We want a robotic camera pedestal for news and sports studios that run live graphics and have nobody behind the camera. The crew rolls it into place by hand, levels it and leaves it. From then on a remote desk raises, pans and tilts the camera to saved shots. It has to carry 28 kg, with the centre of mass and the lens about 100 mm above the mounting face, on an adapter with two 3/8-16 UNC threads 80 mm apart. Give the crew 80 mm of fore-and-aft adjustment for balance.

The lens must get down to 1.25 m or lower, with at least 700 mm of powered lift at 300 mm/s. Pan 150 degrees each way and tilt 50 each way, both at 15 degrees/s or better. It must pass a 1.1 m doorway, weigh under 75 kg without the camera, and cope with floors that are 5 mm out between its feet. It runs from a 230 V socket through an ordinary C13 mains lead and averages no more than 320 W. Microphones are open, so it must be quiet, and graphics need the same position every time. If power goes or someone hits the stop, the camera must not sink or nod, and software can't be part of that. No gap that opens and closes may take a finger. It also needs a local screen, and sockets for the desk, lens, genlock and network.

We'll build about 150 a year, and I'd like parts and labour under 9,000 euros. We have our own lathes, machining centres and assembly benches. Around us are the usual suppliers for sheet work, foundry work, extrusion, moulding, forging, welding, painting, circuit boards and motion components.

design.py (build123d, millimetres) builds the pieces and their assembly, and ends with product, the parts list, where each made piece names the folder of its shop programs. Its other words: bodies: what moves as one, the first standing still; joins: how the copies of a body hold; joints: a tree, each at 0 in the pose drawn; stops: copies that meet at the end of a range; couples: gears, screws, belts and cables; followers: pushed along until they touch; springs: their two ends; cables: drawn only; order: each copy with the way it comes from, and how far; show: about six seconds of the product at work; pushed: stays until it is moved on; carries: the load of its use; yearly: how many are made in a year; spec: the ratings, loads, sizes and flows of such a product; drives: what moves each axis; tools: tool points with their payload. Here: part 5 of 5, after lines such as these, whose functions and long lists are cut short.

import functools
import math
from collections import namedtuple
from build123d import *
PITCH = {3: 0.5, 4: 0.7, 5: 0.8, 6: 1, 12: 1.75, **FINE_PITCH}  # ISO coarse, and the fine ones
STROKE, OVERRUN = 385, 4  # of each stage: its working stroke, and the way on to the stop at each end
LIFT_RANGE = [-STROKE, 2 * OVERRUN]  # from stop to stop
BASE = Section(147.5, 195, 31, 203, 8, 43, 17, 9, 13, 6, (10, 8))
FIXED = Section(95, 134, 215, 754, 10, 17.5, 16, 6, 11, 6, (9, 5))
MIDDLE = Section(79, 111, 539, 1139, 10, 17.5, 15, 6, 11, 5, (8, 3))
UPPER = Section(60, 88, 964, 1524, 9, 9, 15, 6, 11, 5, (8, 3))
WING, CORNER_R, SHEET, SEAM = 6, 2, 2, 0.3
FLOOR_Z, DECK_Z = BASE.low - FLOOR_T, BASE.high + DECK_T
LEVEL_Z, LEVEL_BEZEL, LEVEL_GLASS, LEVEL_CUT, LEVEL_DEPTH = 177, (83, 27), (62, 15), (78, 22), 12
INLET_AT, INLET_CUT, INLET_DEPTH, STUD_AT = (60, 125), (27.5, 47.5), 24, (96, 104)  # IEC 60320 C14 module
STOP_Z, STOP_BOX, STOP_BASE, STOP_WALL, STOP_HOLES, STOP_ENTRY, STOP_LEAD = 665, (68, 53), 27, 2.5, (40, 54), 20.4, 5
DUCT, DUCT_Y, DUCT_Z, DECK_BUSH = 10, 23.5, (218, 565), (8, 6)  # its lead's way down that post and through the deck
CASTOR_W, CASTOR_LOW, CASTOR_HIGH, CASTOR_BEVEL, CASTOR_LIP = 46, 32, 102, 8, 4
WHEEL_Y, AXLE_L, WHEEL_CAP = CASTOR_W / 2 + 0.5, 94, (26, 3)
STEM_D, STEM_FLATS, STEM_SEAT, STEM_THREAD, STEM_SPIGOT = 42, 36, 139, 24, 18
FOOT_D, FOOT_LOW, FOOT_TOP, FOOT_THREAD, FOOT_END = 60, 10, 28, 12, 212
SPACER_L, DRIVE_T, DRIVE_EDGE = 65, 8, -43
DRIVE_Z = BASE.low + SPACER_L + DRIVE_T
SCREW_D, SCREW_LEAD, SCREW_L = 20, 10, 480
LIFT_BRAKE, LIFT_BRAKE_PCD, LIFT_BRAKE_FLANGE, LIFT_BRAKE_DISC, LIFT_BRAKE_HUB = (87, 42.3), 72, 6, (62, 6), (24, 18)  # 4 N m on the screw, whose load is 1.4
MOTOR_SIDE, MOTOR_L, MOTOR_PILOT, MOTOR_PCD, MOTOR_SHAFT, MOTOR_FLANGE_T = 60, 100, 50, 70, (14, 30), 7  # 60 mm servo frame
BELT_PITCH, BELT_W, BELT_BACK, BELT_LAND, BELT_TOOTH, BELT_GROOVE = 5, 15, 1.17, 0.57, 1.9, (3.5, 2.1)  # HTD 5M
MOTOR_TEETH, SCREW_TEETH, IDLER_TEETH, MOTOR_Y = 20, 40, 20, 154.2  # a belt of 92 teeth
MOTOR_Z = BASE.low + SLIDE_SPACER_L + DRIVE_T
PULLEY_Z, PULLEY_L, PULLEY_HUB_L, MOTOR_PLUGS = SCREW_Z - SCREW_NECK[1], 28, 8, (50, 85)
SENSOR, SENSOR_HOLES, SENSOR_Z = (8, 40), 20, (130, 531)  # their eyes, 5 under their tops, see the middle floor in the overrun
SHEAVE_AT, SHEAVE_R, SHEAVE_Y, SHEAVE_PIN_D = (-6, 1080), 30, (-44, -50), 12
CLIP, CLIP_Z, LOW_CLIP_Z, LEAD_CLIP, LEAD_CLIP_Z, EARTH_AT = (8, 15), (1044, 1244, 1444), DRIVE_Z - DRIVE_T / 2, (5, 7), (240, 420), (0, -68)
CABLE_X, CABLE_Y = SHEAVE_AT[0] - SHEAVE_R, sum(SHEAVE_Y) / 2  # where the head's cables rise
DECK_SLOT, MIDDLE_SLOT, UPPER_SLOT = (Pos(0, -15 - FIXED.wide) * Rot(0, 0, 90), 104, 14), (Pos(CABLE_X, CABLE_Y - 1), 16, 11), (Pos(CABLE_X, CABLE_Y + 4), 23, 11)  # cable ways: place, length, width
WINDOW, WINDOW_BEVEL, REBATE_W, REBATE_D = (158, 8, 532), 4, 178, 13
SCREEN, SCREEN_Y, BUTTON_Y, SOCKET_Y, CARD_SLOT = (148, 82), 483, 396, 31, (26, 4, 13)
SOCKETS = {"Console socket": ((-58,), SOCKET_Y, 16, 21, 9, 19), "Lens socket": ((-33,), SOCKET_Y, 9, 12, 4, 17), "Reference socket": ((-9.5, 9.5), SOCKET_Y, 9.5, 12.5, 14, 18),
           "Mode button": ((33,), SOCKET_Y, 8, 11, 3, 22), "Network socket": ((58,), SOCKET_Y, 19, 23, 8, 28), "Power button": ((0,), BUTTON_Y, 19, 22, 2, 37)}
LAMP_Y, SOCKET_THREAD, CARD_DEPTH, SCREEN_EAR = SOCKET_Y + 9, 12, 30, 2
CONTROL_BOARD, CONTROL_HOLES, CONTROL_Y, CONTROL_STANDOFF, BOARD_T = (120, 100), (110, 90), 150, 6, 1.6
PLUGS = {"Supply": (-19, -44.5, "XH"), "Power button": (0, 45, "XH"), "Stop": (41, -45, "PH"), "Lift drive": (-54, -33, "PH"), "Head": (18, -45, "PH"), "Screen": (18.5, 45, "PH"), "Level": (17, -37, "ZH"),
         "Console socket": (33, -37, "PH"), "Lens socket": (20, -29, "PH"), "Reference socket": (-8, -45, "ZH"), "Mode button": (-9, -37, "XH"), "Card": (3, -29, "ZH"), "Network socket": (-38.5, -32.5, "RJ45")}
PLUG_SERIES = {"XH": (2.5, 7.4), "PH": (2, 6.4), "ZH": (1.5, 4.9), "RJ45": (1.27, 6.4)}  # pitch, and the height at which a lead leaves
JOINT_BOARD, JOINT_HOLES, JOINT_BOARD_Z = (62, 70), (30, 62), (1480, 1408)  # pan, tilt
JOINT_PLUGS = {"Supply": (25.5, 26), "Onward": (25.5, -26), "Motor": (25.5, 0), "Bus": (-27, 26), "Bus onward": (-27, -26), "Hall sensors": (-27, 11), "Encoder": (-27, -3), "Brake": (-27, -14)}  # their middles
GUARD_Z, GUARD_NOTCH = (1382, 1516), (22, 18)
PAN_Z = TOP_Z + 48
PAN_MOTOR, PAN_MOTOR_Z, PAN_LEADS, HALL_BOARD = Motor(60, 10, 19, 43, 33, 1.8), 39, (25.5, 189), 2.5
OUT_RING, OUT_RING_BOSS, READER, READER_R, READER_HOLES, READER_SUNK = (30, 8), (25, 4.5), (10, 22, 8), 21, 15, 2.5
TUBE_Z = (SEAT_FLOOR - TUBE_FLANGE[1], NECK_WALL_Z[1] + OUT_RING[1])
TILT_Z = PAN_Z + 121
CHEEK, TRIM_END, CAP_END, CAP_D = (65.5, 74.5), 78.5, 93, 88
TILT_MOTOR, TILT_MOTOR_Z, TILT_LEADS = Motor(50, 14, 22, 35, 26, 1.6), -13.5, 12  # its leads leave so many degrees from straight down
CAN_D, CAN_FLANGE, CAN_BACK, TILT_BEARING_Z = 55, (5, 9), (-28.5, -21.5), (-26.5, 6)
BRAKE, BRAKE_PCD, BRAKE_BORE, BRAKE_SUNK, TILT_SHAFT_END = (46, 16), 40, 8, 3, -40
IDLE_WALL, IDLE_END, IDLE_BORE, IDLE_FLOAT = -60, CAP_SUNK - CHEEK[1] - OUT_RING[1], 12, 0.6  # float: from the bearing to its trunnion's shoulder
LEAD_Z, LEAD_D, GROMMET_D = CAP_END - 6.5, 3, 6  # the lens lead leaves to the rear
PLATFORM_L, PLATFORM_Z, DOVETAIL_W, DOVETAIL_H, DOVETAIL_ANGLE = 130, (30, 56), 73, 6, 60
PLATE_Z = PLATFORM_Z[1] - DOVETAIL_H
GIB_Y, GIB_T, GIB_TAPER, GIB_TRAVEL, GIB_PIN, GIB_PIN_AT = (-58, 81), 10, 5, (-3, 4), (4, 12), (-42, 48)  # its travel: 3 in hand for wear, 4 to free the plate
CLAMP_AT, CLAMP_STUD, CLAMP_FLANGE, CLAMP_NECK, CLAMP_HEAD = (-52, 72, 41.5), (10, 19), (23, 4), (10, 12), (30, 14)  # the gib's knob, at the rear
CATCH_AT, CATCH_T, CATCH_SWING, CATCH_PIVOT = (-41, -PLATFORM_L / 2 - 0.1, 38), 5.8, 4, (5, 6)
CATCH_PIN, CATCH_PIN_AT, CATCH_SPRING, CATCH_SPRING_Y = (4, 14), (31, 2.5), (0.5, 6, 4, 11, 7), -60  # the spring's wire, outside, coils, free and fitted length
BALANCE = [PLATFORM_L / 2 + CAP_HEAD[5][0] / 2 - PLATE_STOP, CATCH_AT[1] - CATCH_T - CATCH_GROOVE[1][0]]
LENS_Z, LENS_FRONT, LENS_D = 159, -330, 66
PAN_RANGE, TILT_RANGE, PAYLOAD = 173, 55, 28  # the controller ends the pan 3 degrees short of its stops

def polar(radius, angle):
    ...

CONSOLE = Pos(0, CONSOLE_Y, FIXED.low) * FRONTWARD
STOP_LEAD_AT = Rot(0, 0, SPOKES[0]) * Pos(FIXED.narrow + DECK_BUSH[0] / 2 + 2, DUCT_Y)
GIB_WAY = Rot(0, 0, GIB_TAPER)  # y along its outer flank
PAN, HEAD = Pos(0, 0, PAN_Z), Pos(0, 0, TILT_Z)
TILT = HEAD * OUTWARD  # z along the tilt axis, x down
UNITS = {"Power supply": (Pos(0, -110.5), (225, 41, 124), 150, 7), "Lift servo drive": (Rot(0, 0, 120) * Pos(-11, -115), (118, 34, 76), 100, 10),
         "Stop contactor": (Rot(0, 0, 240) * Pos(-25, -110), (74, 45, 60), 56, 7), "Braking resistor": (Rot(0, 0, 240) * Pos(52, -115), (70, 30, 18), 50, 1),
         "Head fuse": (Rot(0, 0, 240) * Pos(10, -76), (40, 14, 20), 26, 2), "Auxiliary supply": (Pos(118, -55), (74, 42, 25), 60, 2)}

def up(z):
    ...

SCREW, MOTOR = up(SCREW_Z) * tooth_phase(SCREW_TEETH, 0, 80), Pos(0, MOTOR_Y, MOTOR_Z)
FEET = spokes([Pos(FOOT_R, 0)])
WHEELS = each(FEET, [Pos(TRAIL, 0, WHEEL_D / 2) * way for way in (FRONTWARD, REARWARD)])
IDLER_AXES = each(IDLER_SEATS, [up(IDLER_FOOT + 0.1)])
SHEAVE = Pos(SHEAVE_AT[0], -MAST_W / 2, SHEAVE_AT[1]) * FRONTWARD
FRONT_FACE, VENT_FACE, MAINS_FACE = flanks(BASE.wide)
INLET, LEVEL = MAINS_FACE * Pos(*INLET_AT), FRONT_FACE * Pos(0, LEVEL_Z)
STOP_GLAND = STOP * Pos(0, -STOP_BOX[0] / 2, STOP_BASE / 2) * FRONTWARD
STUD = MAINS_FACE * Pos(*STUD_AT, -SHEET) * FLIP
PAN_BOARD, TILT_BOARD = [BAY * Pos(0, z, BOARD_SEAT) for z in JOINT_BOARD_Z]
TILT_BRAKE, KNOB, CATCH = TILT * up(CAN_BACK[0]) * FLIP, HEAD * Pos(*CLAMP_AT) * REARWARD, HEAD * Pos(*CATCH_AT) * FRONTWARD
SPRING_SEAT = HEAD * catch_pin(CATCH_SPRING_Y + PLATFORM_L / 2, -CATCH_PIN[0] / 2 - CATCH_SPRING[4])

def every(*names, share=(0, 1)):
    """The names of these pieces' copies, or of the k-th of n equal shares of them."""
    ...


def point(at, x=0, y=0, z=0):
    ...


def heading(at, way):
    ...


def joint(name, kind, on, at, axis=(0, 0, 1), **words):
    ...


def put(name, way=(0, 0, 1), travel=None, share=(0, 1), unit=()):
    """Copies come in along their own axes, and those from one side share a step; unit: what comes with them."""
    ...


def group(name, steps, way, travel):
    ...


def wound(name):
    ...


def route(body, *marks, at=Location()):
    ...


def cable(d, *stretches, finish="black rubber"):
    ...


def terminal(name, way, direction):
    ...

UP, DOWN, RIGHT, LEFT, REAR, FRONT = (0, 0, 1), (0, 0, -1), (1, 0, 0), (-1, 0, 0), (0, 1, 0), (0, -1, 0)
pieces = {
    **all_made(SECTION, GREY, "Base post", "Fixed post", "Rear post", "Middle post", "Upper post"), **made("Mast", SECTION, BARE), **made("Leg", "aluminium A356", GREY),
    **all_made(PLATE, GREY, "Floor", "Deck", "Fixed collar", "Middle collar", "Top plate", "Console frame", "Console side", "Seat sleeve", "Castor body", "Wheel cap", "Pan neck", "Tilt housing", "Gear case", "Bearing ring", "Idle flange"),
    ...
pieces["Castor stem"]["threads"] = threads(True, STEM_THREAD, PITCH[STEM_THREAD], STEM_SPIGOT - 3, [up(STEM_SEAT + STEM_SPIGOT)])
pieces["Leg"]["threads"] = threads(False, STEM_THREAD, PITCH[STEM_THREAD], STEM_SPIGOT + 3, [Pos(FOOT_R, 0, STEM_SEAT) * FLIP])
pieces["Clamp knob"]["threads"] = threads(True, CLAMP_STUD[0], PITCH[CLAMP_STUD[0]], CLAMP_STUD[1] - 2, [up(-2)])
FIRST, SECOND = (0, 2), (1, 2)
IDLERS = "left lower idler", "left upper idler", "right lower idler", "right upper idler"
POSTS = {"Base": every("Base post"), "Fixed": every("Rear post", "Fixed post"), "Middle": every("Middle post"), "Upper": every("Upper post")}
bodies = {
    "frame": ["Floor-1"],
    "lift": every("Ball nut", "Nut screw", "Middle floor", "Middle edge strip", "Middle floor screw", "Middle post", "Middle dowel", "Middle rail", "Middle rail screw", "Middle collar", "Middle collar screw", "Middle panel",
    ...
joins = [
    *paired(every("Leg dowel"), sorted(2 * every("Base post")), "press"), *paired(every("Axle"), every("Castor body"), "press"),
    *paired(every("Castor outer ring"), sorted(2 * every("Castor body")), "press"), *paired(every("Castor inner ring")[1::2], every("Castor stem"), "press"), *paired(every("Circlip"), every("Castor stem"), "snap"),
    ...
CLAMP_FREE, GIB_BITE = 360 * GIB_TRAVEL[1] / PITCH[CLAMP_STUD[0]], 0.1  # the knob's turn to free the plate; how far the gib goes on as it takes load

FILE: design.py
joints = [
    joint("lift", "slide", "frame", up(MIDDLE.low), range=LIFT_RANGE),
    joint("upper stage", "slide", "lift", up(UPPER.low), range=LIFT_RANGE),
    joint("pan", "hinge", "upper stage", PAN, range=[-PAN_RANGE, PAN_RANGE]),
    joint("tilt", "hinge", "pan", TILT, range=[-TILT_RANGE, TILT_RANGE]),
    joint("pan rotor", "hinge", "pan", PAN), joint("tilt rotor", "hinge", "pan", TILT),
    joint("ball screw", "hinge", "frame", SCREW), joint("lift rotor", "hinge", "frame", MOTOR),
    joint("sheave", "hinge", "lift", SHEAVE),
    *[joint(name, "hinge", "lift", at) for name, at in zip(IDLERS, IDLER_AXES)],
    joint("clamp", "screw", "tilt", KNOB, pitch=PITCH[CLAMP_STUD[0]], range=[0, CLAMP_FREE], holds_by=["Clamp knob-1", "Gib-1"]),
    joint("gib", "slide", "tilt", HEAD * Pos(*GIB_PIN_AT, PLATE_Z) * GIB_WAY, REAR, range=[-GIB_BITE, GIB_TRAVEL[1]]),
    joint("catch", "hinge", "tilt", CATCH, range=[-CATCH_SWING, 0]),
    joint("balance", "slide", "tilt", HEAD * up(PLATE_Z), REAR, range=BALANCE, after={"clamp": 360}, holds_by=["Gib-1", "Camera plate-1"]),
    *[joint(f"castor {k + 1}", "hinge", "frame", at * up(CASTOR_HIGH)) for k, at in enumerate(FEET)],
    *[joint(f"wheel {k + 1}", "hinge", f"castor {k // 2 + 1}", at * up(WHEEL_Y)) for k, at in enumerate(WHEELS)],
    *[joint(f"foot {k + 1}", "screw", "frame", at * up(STEM_SEAT), pitch=PITCH[FOOT_THREAD], range=[-9.5 * 360, 2 * 360]) for k, at in enumerate(FEET)],
]
couples = [
    {"follows": "ball screw", "drive": "lift", "ratio": -360 / SCREW_LEAD, "between": ["Ball screw-1", "Ball nut-1"], "unit": True},
    {"follows": "lift rotor", "drive": "ball screw", "between": ["Motor pulley-1", "Screw pulley-1"], "belt": "Drive belt-1"},
    # a stage belt's front run is clamped to the base and its rear run to the upper stage, so it runs round its idlers, 100 mm a turn;
    {"follows": "upper stage", "drive": "lift", "ratio": 1, "between": ["Belt clamp-3", "Belt clamp-1"], "belt": "Stage belt-1"},
    *[{"follows": IDLERS[2 * k], "drive": "lift", "ratio": side * 360 / (IDLER_TEETH * BELT_PITCH), "between": [f"Idler-{2 * k + 1}", f"Belt clamp-{k + 1}"], "belt": f"Stage belt-{k + 1}"} for k, side in enumerate((-1, 1))],
    {"follows": IDLERS[1], "drive": IDLERS[0], "between": ["Idler-2", "Idler-1"], "belt": "Stage belt-1"},
    {"follows": IDLERS[3], "drive": "upper stage", "ratio": 360 / (IDLER_TEETH * BELT_PITCH), "between": ["Idler-4", "Belt clamp-4"], "belt": "Stage belt-2"},
    {"follows": "pan rotor", "drive": "pan", "ratio": 100, "between": ["Pan reducer input-1", "Pan reducer housing-1"], "unit": True},
    {"follows": "tilt rotor", "drive": "tilt", "ratio": -160, "between": ["Wave generator-1", "Flexspline-1"], "unit": True},
]
stops = [
    {"joint": "lift", "at": LIFT_RANGE[0], "between": ["Middle floor-1", "Anchor buffer-1"]}, {"joint": "lift", "at": LIFT_RANGE[1], "between": ["Middle floor-1", "Anchor buffer-3"]},
    {"joint": "upper stage", "at": LIFT_RANGE[0], "between": ["Upper floor-1", "Mast buffer-1"]}, {"joint": "upper stage", "at": LIFT_RANGE[1], "between": ["Upper floor-1", "Mast buffer-2"]},
    *[{"joint": "pan", "at": side * PAN_RANGE, "between": ["Stop lug-1", "Head seat-1"]} for side in (-1, 1)],
    {"joint": "gib", "at": -GIB_BITE, "between": ["Gib-1", "Camera plate-1"]}, {"joint": "gib", "at": GIB_TRAVEL[1], "between": ["Gib-1", "Gib pin-1"]},
    *[{"joint": "catch", "at": at, "between": ["Catch pin-1", "Platform-1"]} for at in (-CATCH_SWING, 0)],
    {"joint": "balance", "at": BALANCE[0], "between": ["Plate stop screw-1", "Platform-1"]}, {"joint": "balance", "at": BALANCE[1], "between": ["Camera plate-1", "Catch lever-1"]},
]


def castor_steps(k):
    one = (k, 3)
    return [*put("Castor body", UP, 80, one), *put("Axle", UP, 75, one),
            *put("Castor outer ring", DOWN, 15, (2 * k, 6), ["Castor inner ring"]), *put("Castor outer ring", UP, 15, (2 * k + 1, 6), ["Castor inner ring"]),
            *put("Castor stem", UP, 80, one), *put("Circlip", DOWN, 10, one), *put("Wheel centre", UP, 35, one, ["Wheel tread"]), *put("Wheel cap", UP, 12, one), *put("Wheel screw", share=one)]


def leg_steps(k):
    one = (k, 3)
    return [*put("Leg", UP, 200, one), *put("Leg panel", UP, 10, (k, 6)), *put("Leg panel", DOWN, 10, (k + 3, 6)), *put("Leg panel screw", share=(k, 6)), *put("Leg panel screw", share=(k + 3, 6)),
            *group(f"castor {k + 1}", castor_steps(k), DOWN, 140), *put("Levelling foot", DOWN, 215, one), *put("Foot knob", UP, 25, one), *put("Knob screw", share=one)]


def post_steps(stage, carriage=None):
    """Posts with their dowels and rails; the carriages are run on from their keepers at the rails' lower ends."""
    steps = []
    for k, copy in enumerate(POSTS[stage]):
        one, dowels = (k, 3), [*put(f"{stage} dowel", DOWN, 12, (2 * k, 6)), *put(f"{stage} dowel", UP, 12, (2 * k + 1, 6))]
        rail = [*put(f"{stage} rail", RIGHT, 20, one), *put(f"{stage} rail screw", share=one), *put(carriage, DOWN, 230, one)] if carriage else []
        steps += group(f"{stage.lower()} post {k + 1}", [{"put": [copy], "from": list(UP), "travel": 20}, *dowels, *rail], UP, 20)
    return steps


def clamp_steps(k):
    """Off the belt's teeth, and out to the side."""
    side = 1 if k % 2 else -1
    return [{"put": [f"Belt clamp-{k + 1}"], "path": [[0, 3 if k < 2 else -3, 0], [24 * side, 0, 0], [135 * side, 65 * (k < 2), 0]]}]


drive_steps = [
    *put("Drive plate", UP, 20), *put("Bearing seat", UP, 15), *put("Screw outer ring", UP, 30, FIRST, ["Screw inner ring"]), *put("Screw outer ring", UP, 20, SECOND, ["Screw inner ring"]),
    *put("Bearing cap", UP, 10), *put("Bearing seat screw"), *put("Ball screw", UP, 105, unit=["Ball nut"]), *put("Lock nut", DOWN, 85), *put("Anchor bar", UP, 600), *put("Anchor bar screw"),
    *put("Lift brake key", RIGHT, 10), *put("Lift brake", UP, 80, unit=["Lift brake rotor"]), *put("Lift brake screw"), *put("Screw key", RIGHT, 10), *put("Screw pulley", DOWN, 30), *put("Screw pulley screw"),
    *put("Limit switch", UP, 12), *put("Switch screw"), *put("Anchor buffer", UP, 10, FIRST), *put("Lead clip", LEFT, 10), *put("Cable clip", LEFT, 10, (3, 4)),
]
motor_steps = [  # with its slide it lifts 35 under the deck, and leaves by the base's open side
    *put("Motor slide", UP, 20), *put("Lift motor", UP, 40, unit=["Lift motor shaft"]), *put("Motor screw", UP, 115), *put("Motor key", RIGHT, 10), *put("Motor pulley", DOWN, 30), *put("Motor pulley screw"),
]
deck_steps = [
    *put("Deck", UP, 20), *put("Deck edge strip", UP, 15), *put("Cleat", DOWN, 20, SECOND), *put("Cleat screw", share=SECOND), *post_steps("Fixed"), *put("Fixed post screw"),
    *put("Deck bush", UP, 15), *put("Leg handle", REAR, 40), *put("Handle root screw"),
]
console_steps = [
    *put("Console frame", UP, 20), *put("Connector plate", DOWN, 20),
    *group("console panel", [*put("Console panel", UP, 10), *put("Controller standoff", UP, 12), *put("Controller board", UP, 10), *put("Controller screw")], REAR, 30),
    *put("Console panel screw"), *put("Screen bezel", DOWN, 20), *put("Touch screen", DOWN, 20), *put("Screen screw"),
    *[step for name in SOCKETS for step in put(name, UP, 45) + put(name + " nut", UP, 40)], *put("Card socket", DOWN, 20), *put("Lamp", DOWN, 20),
]
upper_steps = [  # on the bench, with the screws at its rear driven before the posts stand round them
    *put("Mast", UP, 20), *put("Idler pin", UP, 30), *[step for k in range(4) for step in put("Idler", (UP, DOWN)[k % 2], 25, (k, 4))], *put("Idler washer", UP, 10), *put("Idler screw"),
    *put("Cable sheave", UP, 40), *put("Sheave pin", UP, 40), *put("Sheave screw", UP, 60),
    *group("upper floor", [*put("Upper floor", UP, 20), *put("Upper edge strip", UP, 15), *put("Lifter bar", UP, 20), *put("Lifter bar screw")], DOWN, 510), *put("Mast buffer", UP, 10),
    *[{"put": [copy], "path": [[0, -9, 0], [60 * side, 0, 0]]} for copy, side in zip(every("Belt backing", share=SECOND), (-1, 1))],
    *wound("Stage belt"), *clamp_steps(2), *clamp_steps(3), *put("Lifter clamp screw"),
    *post_steps("Upper", "Middle carriage"), *put("Upper floor screw"), *[step for k in range(3) for step in put("Cable clip", LEFT, 10, (k, 4))],
]
pan_steps = [
    *put("Pan reducer housing", UP, 20, unit=["Pan reducer output", "Pan reducer input"]),
    *group("pan rotor", [*put("Pan hub", UP, 20), *put("Pan rotor", UP, 30)], UP, 15), *put("Pan hub screw"),
    *group("pan neck", [*put("Pan neck", UP, 20), *put("Pan stator", DOWN, 60), *put("Tube outer ring", UP, 15, unit=["Tube inner ring"])], UP, 70), *put("Pan flange screw"),
    *put("Stop lug", DOWN, 20), *put("Stop lug screw"), *put("Head seat", DOWN, 40), *put("Cable tube", DOWN, 125), *put("Pan output screw"),
    *put("Pan output ring", UP, 12), *put("Ring screw", share=FIRST), *put("Encoder reader", UP, 12, FIRST), *put("Pan reader screw"),
]
board_steps = [
    *put("Board carrier", UP, 20), *put("Board standoff", UP, 10), *put("Joint board", UP, 10), *put("Board screw"), *put("Guard standoff", UP, 10), *put("Board guard", UP, 10), *put("Guard screw"),
]
tilt_motor_steps = [
    *put("Motor can", UP, 20), *put("Shaft outer ring", UP, 40, FIRST, ["Shaft inner ring"]), *put("Tilt stator", DOWN, 35),
    *group("tilt rotor", [*put("Tilt shaft", UP, 20), *put("Tilt rotor", DOWN, 55)], RIGHT, 65),
    *group("motor plate", [*put("Motor plate", UP, 20), *put("Shaft outer ring", DOWN, 10, SECOND, ["Shaft inner ring"])], RIGHT, 25),
    *put("Brake key", RIGHT, 30), *put("Tilt brake", UP, 25, unit=["Brake disc"]), *put("Brake screw"),
    *put("Wave generator key", RIGHT, 6), *put("Wave generator", UP, 20), *put("Wave generator washer", UP, 10), *put("Wave generator screw"),
]
tilt_drive_steps = [
    *put("Gear case", UP, 20), *group("output", [*put("Output hub", UP, 20), *put("Roller outer ring", UP, 20, unit=["Roller inner ring"])], RIGHT, 25),
    *put("Flexspline", DOWN, 35), *put("Cup washer", DOWN, 35), *put("Cup screw", UP, 35), *put("Circular spline", DOWN, 15),
    *group("tilt motor", tilt_motor_steps, LEFT, 20), *put("Spline screw"),
]
platform_steps = [
    *put("Platform", UP, 20), *put("Clamp knob", UP, 20), *put("Gib", heading(Rot(0, -DOVETAIL_ANGLE, 0), RIGHT), 12), *put("Gib pin", UP, 16), *put("Catch spring", UP, 30),
]
head_steps = [
    *put("Tilt housing", UP, 20), *group("tilt drive", tilt_drive_steps, RIGHT, 110),
    *group("bearing ring", [*put("Bearing ring", UP, 20), *put("Seal", UP, 10)], RIGHT, 15), *put("Bearing ring screw"),
    *group("idle flange", [*put("Idle flange", UP, 20), *put("Cable bush", UP, 30)], LEFT, 20), *put("Idle flange screw"),
    *put("Drive cheek", UP, 20), *put("Hub screw"), *group("platform", platform_steps, UP, 35),
    *group("idle cheek", [*put("Idle cheek", UP, 20), *put("Idle outer ring", UP, 15, unit=["Idle inner ring"])], LEFT, 20), *put("Platform dowel", DOWN, 20), *put("Platform screw"),
    *put("Tilt output ring", UP, 10), *put("Ring screw", share=SECOND), *put("Encoder reader", UP, 10, SECOND), *put("Tilt reader screw"),
    *put("Trim ring", UP, 10), *put("Drive cap", UP, 15), *put("Idle cap", UP, 15), *put("Cable grommet", UP, 16), *put("Cap screw"),
]
camera_steps = [*put("Camera plate", UP, 20), *put("Plate stop screw"), *put("Camera shoe", UP, 20, unit=["Shoe button"]), *put("Camera screw", UP, 20)]
order = [
    *put("Floor", UP, 20), *post_steps("Base"), *put("Floor screw"), *put("Cleat", UP, 20, FIRST), *put("Cleat screw", share=FIRST), *put("Leg dowel", UP, 20),
    *[step for k in range(3) for step in group(f"leg {k + 1}", leg_steps(k), heading(FEET[k], RIGHT), 30)], *put("Leg screw"),
    *put("Drive dowel", UP, 15), *put("Drive spacer", UP, 40), *group("lift drive", drive_steps, UP, 200), *put("Drive plate screw"), *put("Earth tag", UP, 20, FIRST), *put("Earth screw"),
    *put("Slide spacer", UP, 20), *group("lift motor", motor_steps, UP, 40), *put("Slide washer", UP, 10), *put("Slide screw"), *wound("Drive belt"),
    *[step for k, name in enumerate(UNITS) if k for step in put(name, UP, 190) + put("Unit screw", share=(k, len(UNITS)))],
    *group("fixed section", deck_steps, UP, 480), *put("Deck screw"), *put("Handle tip screw"),
    *group("middle section", [*put("Middle floor", UP, 20), *put("Middle edge strip", UP, 15), *post_steps("Middle", "Fixed carriage"), *put("Middle floor screw")], UP, 300), *put("Fixed carriage screw"),
    *put("Column handle", RIGHT, 20), *put("Column handle screw"), *put("Anchor buffer", UP, 10, SECOND),
    *group("upper section", upper_steps, UP, 620), *put("Nut screw"), *put("Middle carriage screw"),
    *[{"put": [copy], "path": [[0, 0, 45], [0, -120, 0]]} for copy in every("Belt backing", share=FIRST)], *clamp_steps(0), *clamp_steps(1), *put("Anchor clamp screw"),
    *put("Upper panel", UP, 40), *put("Short panel", UP, 40), *put("Upper panel screw"), *put("Middle panel", UP, 40), *put("Middle panel screw"), *put("Fixed panel", UP, 20), *put("Fixed panel screw"),
    *put("Console side", FRONT, 30), *put("Console side screw", share=FIRST), *group("console", console_steps, FRONT, 60), *put("Console screw", share=FIRST),
    *put("Fixed collar", UP, 800), *put("Fixed collar screw"), *put("Console screw", share=SECOND), *put("Console side screw", share=SECOND), *put("Middle collar", UP, 400), *put("Middle collar screw"),
    *group("top plate", [*put("Top plate", UP, 20), *put("Seat sleeve", UP, 10), *group("pan drive", pan_steps, UP, 30), *put("Head seat screw"), *group("drive boards", board_steps, DOWN, 20), *put("Carrier screw")], UP, 165),
    *put("Top plate screw"), *group("tilt head", head_steps, UP, 25), *put("Neck screw"),
    *put("Upper hatch", UP, 10), *put("Hatch screw"),  # once the head's leads and the column's cables are plugged in behind them
    *put("Duct", RIGHT, 15), *put("Stop box", UP, 15), *put("Stop box screw", UP, 30), *put("Stop grommet", UP, 10), *put("Stop lid", UP, 30, unit=["Stop button"]),
    {"put": ["Power supply-1"], "path": [[0, 0, 16], [0, -120, 0]]}, *put("Unit screw", share=(0, len(UNITS))),
    *group("front panel", [*put("Front panel", UP, 10), *put("Level display", UP, 20, unit=["Level glass"])], FRONT, 30), *put("Vent panel", UP, 30),
    *group("mains panel", [*put("Mains panel", UP, 10), *put("Mains inlet", UP, 30), *put("Earth stud"), *put("Earth tag", UP, 10, SECOND), *put("Earth nut", UP, 10)], heading(MAINS_FACE, UP), 60),
    *put("Base panel screw"), *put("Belt cover", DOWN, 10), *put("Belt cover screw"),
    *group("camera plate", camera_steps, REAR, 175),
    {"group": "catch", "steps": [*put("Catch lever", UP, 10), *put("Catch pin", DOWN, 10)]}, {"put": ["@catch"], "path": [[0, -10, 0], [0, 0, -15], [0, -40, 0]]}, *put("Catch screw", UP, 18),
    *put("Camera", UP, 30, unit=["Lens glass", "Lens drive"]),
]

# Supply rails
#   mains, 100 to 240 V, 4 A: fused inlet with switch -> power supply; its earth goes to a stud in the mains panel and a screw in the floor
#   48 V, 12.5 A: power supply -> stop contactor; and, fused at 2 A, -> controller board, which makes 12 V, 5 V and 3.3 V
#   switched 48 V, 12.5 A: stop contactor -> lift servo drive
#   24 V, 1.5 A: power supply -> auxiliary supply -> lift servo drive, for its brake output, the limit switches and the safe-torque-off inputs
#   head's 48 V, 5 A: stop contactor -> head fuse -> up the column -> pan board -> tilt board; each board has a fuse of 4 A, and makes its own 12 V, 5 V and 3.3 V
# Drivers and inputs
#   lift motor, 10 A and 30 A peak, and its encoder: lift servo drive, by two cables; the limit switches and the braking resistor hang on that drive too
#   lift brake, 24 V 0.8 A: that drive's brake output, through the contactor; the drive trips, and so shuts it, when the motor's holding torque is lost, as it is with the belt
#   pan motor, 5.5 A and 8.5 A peak: pan board; tilt motor, 4.4 A and 9.3 A peak, and tilt brake, 0.3 A, fused at 0.75 A: tilt board; plugs and copper bear 10 A
#   each board commutates by its motor's Hall sensors, and reads its output's encoder
#   a relay on the pan board, held open by the head's 48 V, shorts the pan motor's windings when that goes
#   CAN: lift servo drive <- controller board -> up the column -> pan board -> tilt board, with a terminator switched on at each end; the lens's serial pairs run with it, and on to the lens
#   screen, buttons, lamp, card, sockets and level display: controller board
# Stop loop, without software: 48 V -> the desk's stop, by the console socket, or its bridging cap -> stop button -> the contactor's holding contact -> its coil
#   The contactor's other contacts open the switched 48 V, both safe-torque-off inputs of the lift drive, and the lift brake's coil: the brake shuts on the screw
#   even while a descending column feeds the drive, and the head, on a pole of its own, loses its supply, so the tilt brake shuts. The controller sees the loop open.
#   The contactor stays out until the mode button, across the holding contact, is pressed.
def up_the_column(y, channel, turn_z, lane):
    """From the clip on the drive plate over the sheave, up a post's channel, and under the top plate to the drive boards."""
    x, z = SHEAVE_AT
    across, under, inward = (channel[0] - x - SHEAVE_R, channel[1] - y, 0), UPPER.high - 14 + lane, (*polar(1, 120), 0)
    return [*route("frame", (CABLE_X - lane, CABLE_Y, LOW_CLIP_Z, UP), (CABLE_X, y, 132 - lane, UP)),
            *route("lift", (x - SHEAVE_R, y, MIDDLE.low, UP), (x - SHEAVE_R, y, z, UP), (x, y, z + SHEAVE_R, RIGHT), (x + SHEAVE_R, y, z, DOWN)),
            *route("upper stage", (x + SHEAVE_R, y, turn_z + 22, DOWN), ((x + SHEAVE_R + channel[0]) / 2, (y + channel[1]) / 2, turn_z, across), (*channel, turn_z + 22, UP), (*channel, CLIP_Z[1], UP),
                   (*channel, under - 18, UP), (channel[0] - 8, channel[1] + 16, under, inward), (40, 14, under, inward))]


def board_plug(board, name, way=DOWN):
    """At the back of a mated plug on a drive board."""
    return route("upper stage", (*JOINT_PLUGS[name], BOARD_T + (16.5 if JOINT_PLUGS[name][0] > 0 else 7.3), way), at=board)


def to_board(lane, x, y, board, name):
    """Down the pan's tube, where it has 85 mm to twist in, through the guard's notch, and down behind the guard to its plug."""
    plug, side = point(board, *JOINT_PLUGS[name]), math.copysign(1, JOINT_PLUGS[name][0])
    notch = GUARD_Z[1] - 1 - 0.8 * (y - 34) if y < 39 else GUARD_Z[1] + 2
    return [*route("pan", (*lane, PAN_Z + TUBE_Z[1], DOWN)),
            *route("upper stage", (*lane, PAN_Z + TUBE_Z[0], DOWN), (x, lane[1] + 3, UPPER.high + 6, DOWN), (x, 22, notch, REAR), (x, y, notch - 14, DOWN), (x, y, plug[2] + 16, DOWN), (x + 10 * side, y, plug[2] + 2, (side, 0, -0.3))),
            *board_plug(board, name, (side * 0.6, 0, -1))]


def through_the_trunnion(x, z, lane):
    """From the idle trunnion's bore, under the tilt motor, to the mouth of the pan's tube."""
    return route("pan", (IDLE_END + 2, 0, -x, RIGHT), (IDLE_WALL - 2, 0, -x, RIGHT), (-52.5 - x, 0, -16, DOWN), (-40, 0, z, RIGHT), (lane - 11, 0, z, RIGHT), at=HEAD)


def backward(marks):
    return [[body, at, [0.0 - c for c in way]] for body, at, way in marks[::-1]]


def from_plug(name, pin=0):
    """Out of one of the controller's plugs, and on toward the board's nearer edge."""
    x, y, series = PLUGS[name]
    (pitch, height), way, face = PLUG_SERIES[series], 1 if y > 0 else -1, REBATE_D - SHEET - CONTROL_STANDOFF - BOARD_T
    return route("frame", (-x - pitch * pin, CONTROL_Y + y, face - height, (0, way, -3)), (-x - pitch * pin, CONTROL_Y + y + 18 * way, -11.5, (0, way, 0)), at=CONSOLE)


def from_controller(name, x):
    """Between the sockets, and down through the deck."""
    y = DECK_SLOT[0].position.Y
    return from_plug(name) + route("frame", (x, y, FIXED.low + SOCKET_Y + 12, DOWN), (x, y, BASE.high, DOWN))


def to_fitting(name, pin, x, y, depth, side=0):
    """From a plug to the back of a fitting in the console, or to its tags, so far to the side."""
    way, back = 1 if y > CONTROL_Y else -1, REBATE_D - depth
    end = [(x, y - side * way, back + 2, (0, way, 0))] if side else [(x, y - 8 * way, min(back - 7, -11), (0, way, 0)), (x, y, back, UP)]
    return from_plug(name, pin) + route("frame", *end, at=CONSOLE)


cables = [
    cable(6, route("frame", (0, 0, -INLET_DEPTH, DOWN), (22, 8, -48, RIGHT), at=INLET), route("frame", (-143, -70, 158, (0.2, -1, 0.6)), (-100, -110.5, 186, RIGHT), (-50, -110.5, 186, RIGHT)), terminal("Power supply", 0, DOWN)),
    cable(2.5, route("frame", (0, -11.5, -INLET_DEPTH, DOWN), (14, -16, -36, RIGHT), at=INLET), route("frame", (-5, 0, 14, DOWN), (-4, 0, 1, DOWN), at=STUD), finish="green plastic"),
    cable(2.5, route("frame", (0, -11.5, -INLET_DEPTH, DOWN), (0, -30, -40, FRONT), at=INLET), route("frame", (-85, -45, 45, (1, -0.8, -0.4)), (-40, -68, 33, RIGHT), (EARTH_AT[0] - 4, EARTH_AT[1], 32.3, RIGHT)), finish="green plastic"),
    cable(6, terminal("Power supply", 4, UP), route("frame", (-10, -101, 181, LEFT), (-85, -100, 176, LEFT), (-135, -62, 176, (-0.2, 1, 0)), (-112, 10, 168, (0.5, 0.87, -0.2)), (-93, 58, 125, DOWN)), terminal("Stop contactor", 5, DOWN)),
    cable(6, terminal("Stop contactor", 0, UP), route("frame", (-50, 103, 116, RIGHT), (45, 100, 116, RIGHT), (78, 79, 144, (0.8, -0.6, 0.3))), terminal("Lift servo drive", 7, DOWN)),
    cable(4, terminal("Stop contactor", 1, UP), route("frame", (-58, 92, 112, RIGHT), (48, 86, 108, RIGHT), (76, 82, 128, (1, -0.3, 0.3))), terminal("Lift servo drive", 8, DOWN)),  # safe torque off, and the brake's feed
    cable(4, route("frame", (0, LIFT_BRAKE[0] / 2, DRIVE_Z - DRIVE_T - 25, REAR), (-16, 68, 72, LEFT), (-48, 72, 88, (-0.6, 0.1, 1)), (-68, 75, 114, LEFT)), terminal("Stop contactor", 3, DOWN)),
    cable(7, terminal("Lift servo drive", 5, UP), route("frame", (104, 76, 142, (-0.1, 1, 0)), (80, 116, 126, (-0.5, 0.87, -0.3)), (56, MOTOR_Y - 4, MOTOR_Z + MOTOR_PLUGS[0], (-1, 0.4, 0)), (MOTOR_SIDE / 2 + 4, MOTOR_Y, MOTOR_Z + MOTOR_PLUGS[0], LEFT)), finish="orange plastic"),
    cable(5, terminal("Lift servo drive", 4, UP), route("frame", (98, 76, 162, (-0.5, 0.87, 0)), (54, MOTOR_Y - 4, MOTOR_Z + MOTOR_PLUGS[1], (-1, 0.4, 0)), (MOTOR_SIDE / 2 + 4, MOTOR_Y, MOTOR_Z + MOTOR_PLUGS[1], LEFT)), finish="grey plastic"),
    cable(4, terminal("Lift servo drive", 6, UP), route("frame", (84, 60, 129, LEFT), (45, 60, 111, LEFT), (-40, 54, 112, (-1, -0.4, 0)), (-76, 14, 108, (-1, -0.6, -0.2)), (-110, 11, 82, (-1, 0, -0.6))), terminal("Braking resistor", 0, DOWN)),
    cable(STOP_LEAD, route("frame", (0, 0, -8, UP), (0, 0, 8, UP), at=STOP_GLAND), route("frame", (-1, 0, DUCT_Z[1] + 4, DOWN), (-1, 0, DUCT_Z[0] + 12, DOWN), (0, 0, DECK_Z, DOWN), (0, 0, BASE.high - 4, DOWN), at=STOP_LEAD_AT),
          route("frame", (-52, 122, 168, (-0.6, -0.7, -0.5)), (-78, 86, 128, DOWN)), terminal("Stop contactor", 2, DOWN)),
    cable(4, terminal("Power supply", 6, UP), backward(from_controller("Supply", 21))),
    cable(4, terminal("Power supply", 5, UP), route("frame", (40, -95, 183, (1, 0.3, 0)), (104, -92, 169, (1, 0.1, -0.3)), (124, -76, 132, (0, 0.5, -1))), terminal("Auxiliary supply", 0, DOWN)),
    cable(4, terminal("Auxiliary supply", 1, UP), route("frame", (126, -40, 112, (0.1, 0.6, 1)), (129, -12, 137, REAR)), terminal("Lift servo drive", 0, DOWN)),
    cable(4, from_controller("Lift drive", 44), route("frame", (62, -104, 186, RIGHT), (128, -62, 180, (0.4, 1, 0)), (126, -4, 160, (-0.2, 1, -0.5))), terminal("Lift servo drive", 1, DOWN)),
    cable(4, from_controller("Stop", -44), route("frame", (-60, -101, 192, LEFT), (-132, -66, 192, (-0.3, 1, 0)), (-102, 32, 185, (0.5, 0.87, -0.2)), (-88, 68, 150, DOWN)), terminal("Stop contactor", 4, DOWN)),
    cable(5, terminal("Stop contactor", 6, UP), route("frame", (-83, 42, 116, (0.87, -0.5, 0)), (-68.5, 34, 98, DOWN)), terminal("Head fuse", 0, DOWN)),
    cable(5, terminal("Head fuse", 1, UP), route("frame", (-76, 8, 76, FRONT), (-72, -28, 70, (0.3, -1, 0)), (-55, -46, 70, RIGHT)), up_the_column(SHEAVE_Y[0], (63.5, -40), 982, 3),
          route("upper stage", (36, 31, 1511, (-0.3, 1, -0.2))), board_plug(PAN_BOARD, "Supply", (-0.8, -0.3, -1))),
    cable(4, from_controller("Head", -21), route("frame", (-21, -98, 192, (0, 1, -0.6)), (-21, -85, 170, DOWN), (-21, -85, 102, DOWN), (-27, -66, 77, (-0.3, 1, 0))), up_the_column(SHEAVE_Y[1], (66.5, -35), 972, -3),
          route("upper stage", (34, 30, 1497, (-0.3, 1, -0.4)), (16, 46, 1494, LEFT), (-12, 45, 1496, LEFT)), board_plug(PAN_BOARD, "Bus", (-0.5, 0.5, -1)), finish="grey plastic"),
    cable(3, board_plug(PAN_BOARD, "Onward", (0, -1, 1)), board_plug(TILT_BOARD, "Supply", (0, -1, -1))),
    cable(3, board_plug(PAN_BOARD, "Bus onward", UP), route("upper stage", (-27, 39, sum(JOINT_BOARD_Z) / 2, DOWN)), board_plug(TILT_BOARD, "Bus"), finish="grey plastic"),
    *[cable(2.5, route("frame", (-55, -28, z - SENSOR[1] / 2, DOWN), *way, (-62, -15, 88 - k, (-0.2, 1, -0.2)), (-61, 22, 86 - k, (0.2, 1, 0)), (-42, 50, 86 - k, RIGHT), (45, 52, 86 - k, RIGHT), (76, 38, 104 - k, (0.5, -0.3, 1)), (98, 31 + k, 131, RIGHT)),
            terminal("Lift servo drive", 2 + k // 4, DOWN))
      for z, way, k in ((SENSOR_Z[0], [], 0), (SENSOR_Z[1], [(-53.5, -28, 480, DOWN), (-53.5, -28, 200, DOWN), (-55, -34.5, 165, DOWN), (-55, -34.5, 108, DOWN)], 4))],
    cable(2.5, route("frame", (0, 0, -LEVEL_DEPTH, DOWN), at=LEVEL), route("frame", (-6, -122, 188, (-0.5, 1, 0.8)), (-17, -114, 204, UP), (-17.5, -114, 270, UP)), backward(from_plug("Level", 1))),
    cable(2.5, route("frame", (-30, SCREEN_Y - SCREEN[1] / 2 - 6, REBATE_D - 7, FRONT), at=CONSOLE), backward(from_plug("Screen", 1)), finish="grey plastic"),
    *[cable(2, to_fitting(name, 2 * k, x, y, depth)) for name, (xs, y, *_, depth) in SOCKETS.items() if "socket" in name for k, x in enumerate(xs[::-1])], cable(2, to_fitting("Card", 2, 0, CARD_SLOT[2], CARD_DEPTH)),
    *[cable(1.3, to_fitting(name, pin, xs[0] + 1.5 - 3 * pin, y, depth, thread / 2 - 1)) for name, (xs, y, thread, *_, depth) in SOCKETS.items() if "button" in name for pin in (0, 1)],
    *[cable(1, to_fitting("Mode button", 3 + k, 1 - 2 * k, LAMP_Y, 7)) for k in (0, 1)],
    # each motor's sleeve holds its phases and its Hall wires; these branch off at the board
    cable(4, route("pan", (*polar(*PAN_LEADS), PAN_MOTOR_Z + 17, UP), (*polar(*PAN_LEADS), TUBE_Z[1], UP), (-13.5, -4.3, TUBE_Z[1] + 12, RIGHT), at=PAN), to_board((-1.5, -4.3), 8, 35, PAN_BOARD, "Motor")),
    cable(4, route("pan", (*polar(CAN_D / 2 - 5, TILT_LEADS), -17.5, RIGHT), (*polar(CAN_D / 2 + 1, TILT_LEADS), -17, (1, 0, 0.3)), at=TILT), route("pan", (-9, 5, -36.5, (1, -0.1, -0.6)), at=HEAD),
          to_board((-1.5, 4.3), 3.5, 35, TILT_BOARD, "Motor")),
    *[cable(2, route("upper stage", (x, 36.5, z + 22, DOWN), (x - 9, 41, z + 13, LEFT), (-18, 41, z + 11, LEFT)), board_plug(board, "Hall sensors"), finish="grey plastic") for board, x, z in zip((PAN_BOARD, TILT_BOARD), (8, 3.5), JOINT_BOARD_Z)],
    cable(2, route("pan", (READER[1] / 2, READER_R, -51, RIGHT), (20, 12, -49, FRONT), (14, 0, -45, (-1, -0.3, 0.1)), (7, -1, -43.5, (-1, 0, -0.2)), at=HEAD), to_board((4, -1), -9, 34, PAN_BOARD, "Encoder")),
    cable(1.5, route("pan", (-38, 0, -BRAKE[0] / 2, DOWN), (-32, 0, -28.8, RIGHT), (-8, 0, -28.8, RIGHT), at=HEAD), to_board((0.5, 0), -3.5, 34, TILT_BOARD, "Brake")),
    cable(2, route("tilt", (READER_R, 0, 1 - CHEEK[1] - READER[2], DOWN), (12, 0, IDLE_END - 8.5, LEFT), at=TILT), through_the_trunnion(3, -34.8, -5.5), to_board((-5.5, 0), -6.5, 34, TILT_BOARD, "Encoder")),
    cable(LEAD_D, route("balance", (-72, 90, 122, LEFT), (-78, 80, 100, DOWN), (-80, 72, 50, DOWN), at=HEAD), route("tilt", (0, CAP_D / 2 + 3, -LEAD_Z, FRONT), (0, 10, -LEAD_Z, FRONT), at=TILT),
          through_the_trunnion(-2, -31.5, -2.5), to_board((-2.5, 0), -0.7, 34, TILT_BOARD, "Bus onward")),
]

product = {
    "name": "Robotic lifting camera pedestal with pan-tilt head",
    "yearly": 150,
    "pieces": pieces, "bodies": bodies, "joins": joins, "joints": joints, "couples": couples, "stops": stops, "cables": cables, "order": order,
    "followers": [{"joint": "gib", "between": ["Gib-1", "Clamp knob-1"], "pushed": True}],
    "springs": [{"copy": "Catch spring-1", "from": ["tilt", point(SPRING_SEAT)], "to": ["catch", point(SPRING_SEAT, z=CATCH_SPRING[4])]}],
    "drives": [{"joint": "lift", "by": ["Lift motor-1", "Lift motor shaft-1"], "rated": 1430, "peak": 4300, "speed": 175, "brake": True},  # at the nut; the head moves twice as fast
               {"joint": "pan", "by": ["Pan stator-1", "Pan rotor-1"], "rated": 24, "peak": 54, "speed": 20},
               {"joint": "tilt", "by": ["Tilt stator-1", "Tilt rotor-1"], "rated": 40, "peak": 92, "speed": 20, "brake": True}],
    # it works on its feet, and is rolled only with its column down, as such pedestals are
    "carries": [{"on": ["Camera plate-1"], "newtons": round(9.81 * PAYLOAD)}],
    "tools": [{"on": "Camera plate-1", "at": [0, 0, TILT_Z + LENS_Z], "payload_kg": PAYLOAD}],
    "show": [{"move": {"lift": -STROKE, "pan": -50, "tilt": -25}, "seconds": 2.5}, {"move": {"pan": 130, "tilt": 35, "lift": -200}, "seconds": 2.5}, {"move": {"lift": 0, "pan": 0, "tilt": 0}, "seconds": 2}],
    "spec": {"grams": 65000, "volts": 230, "watts": 320},
}
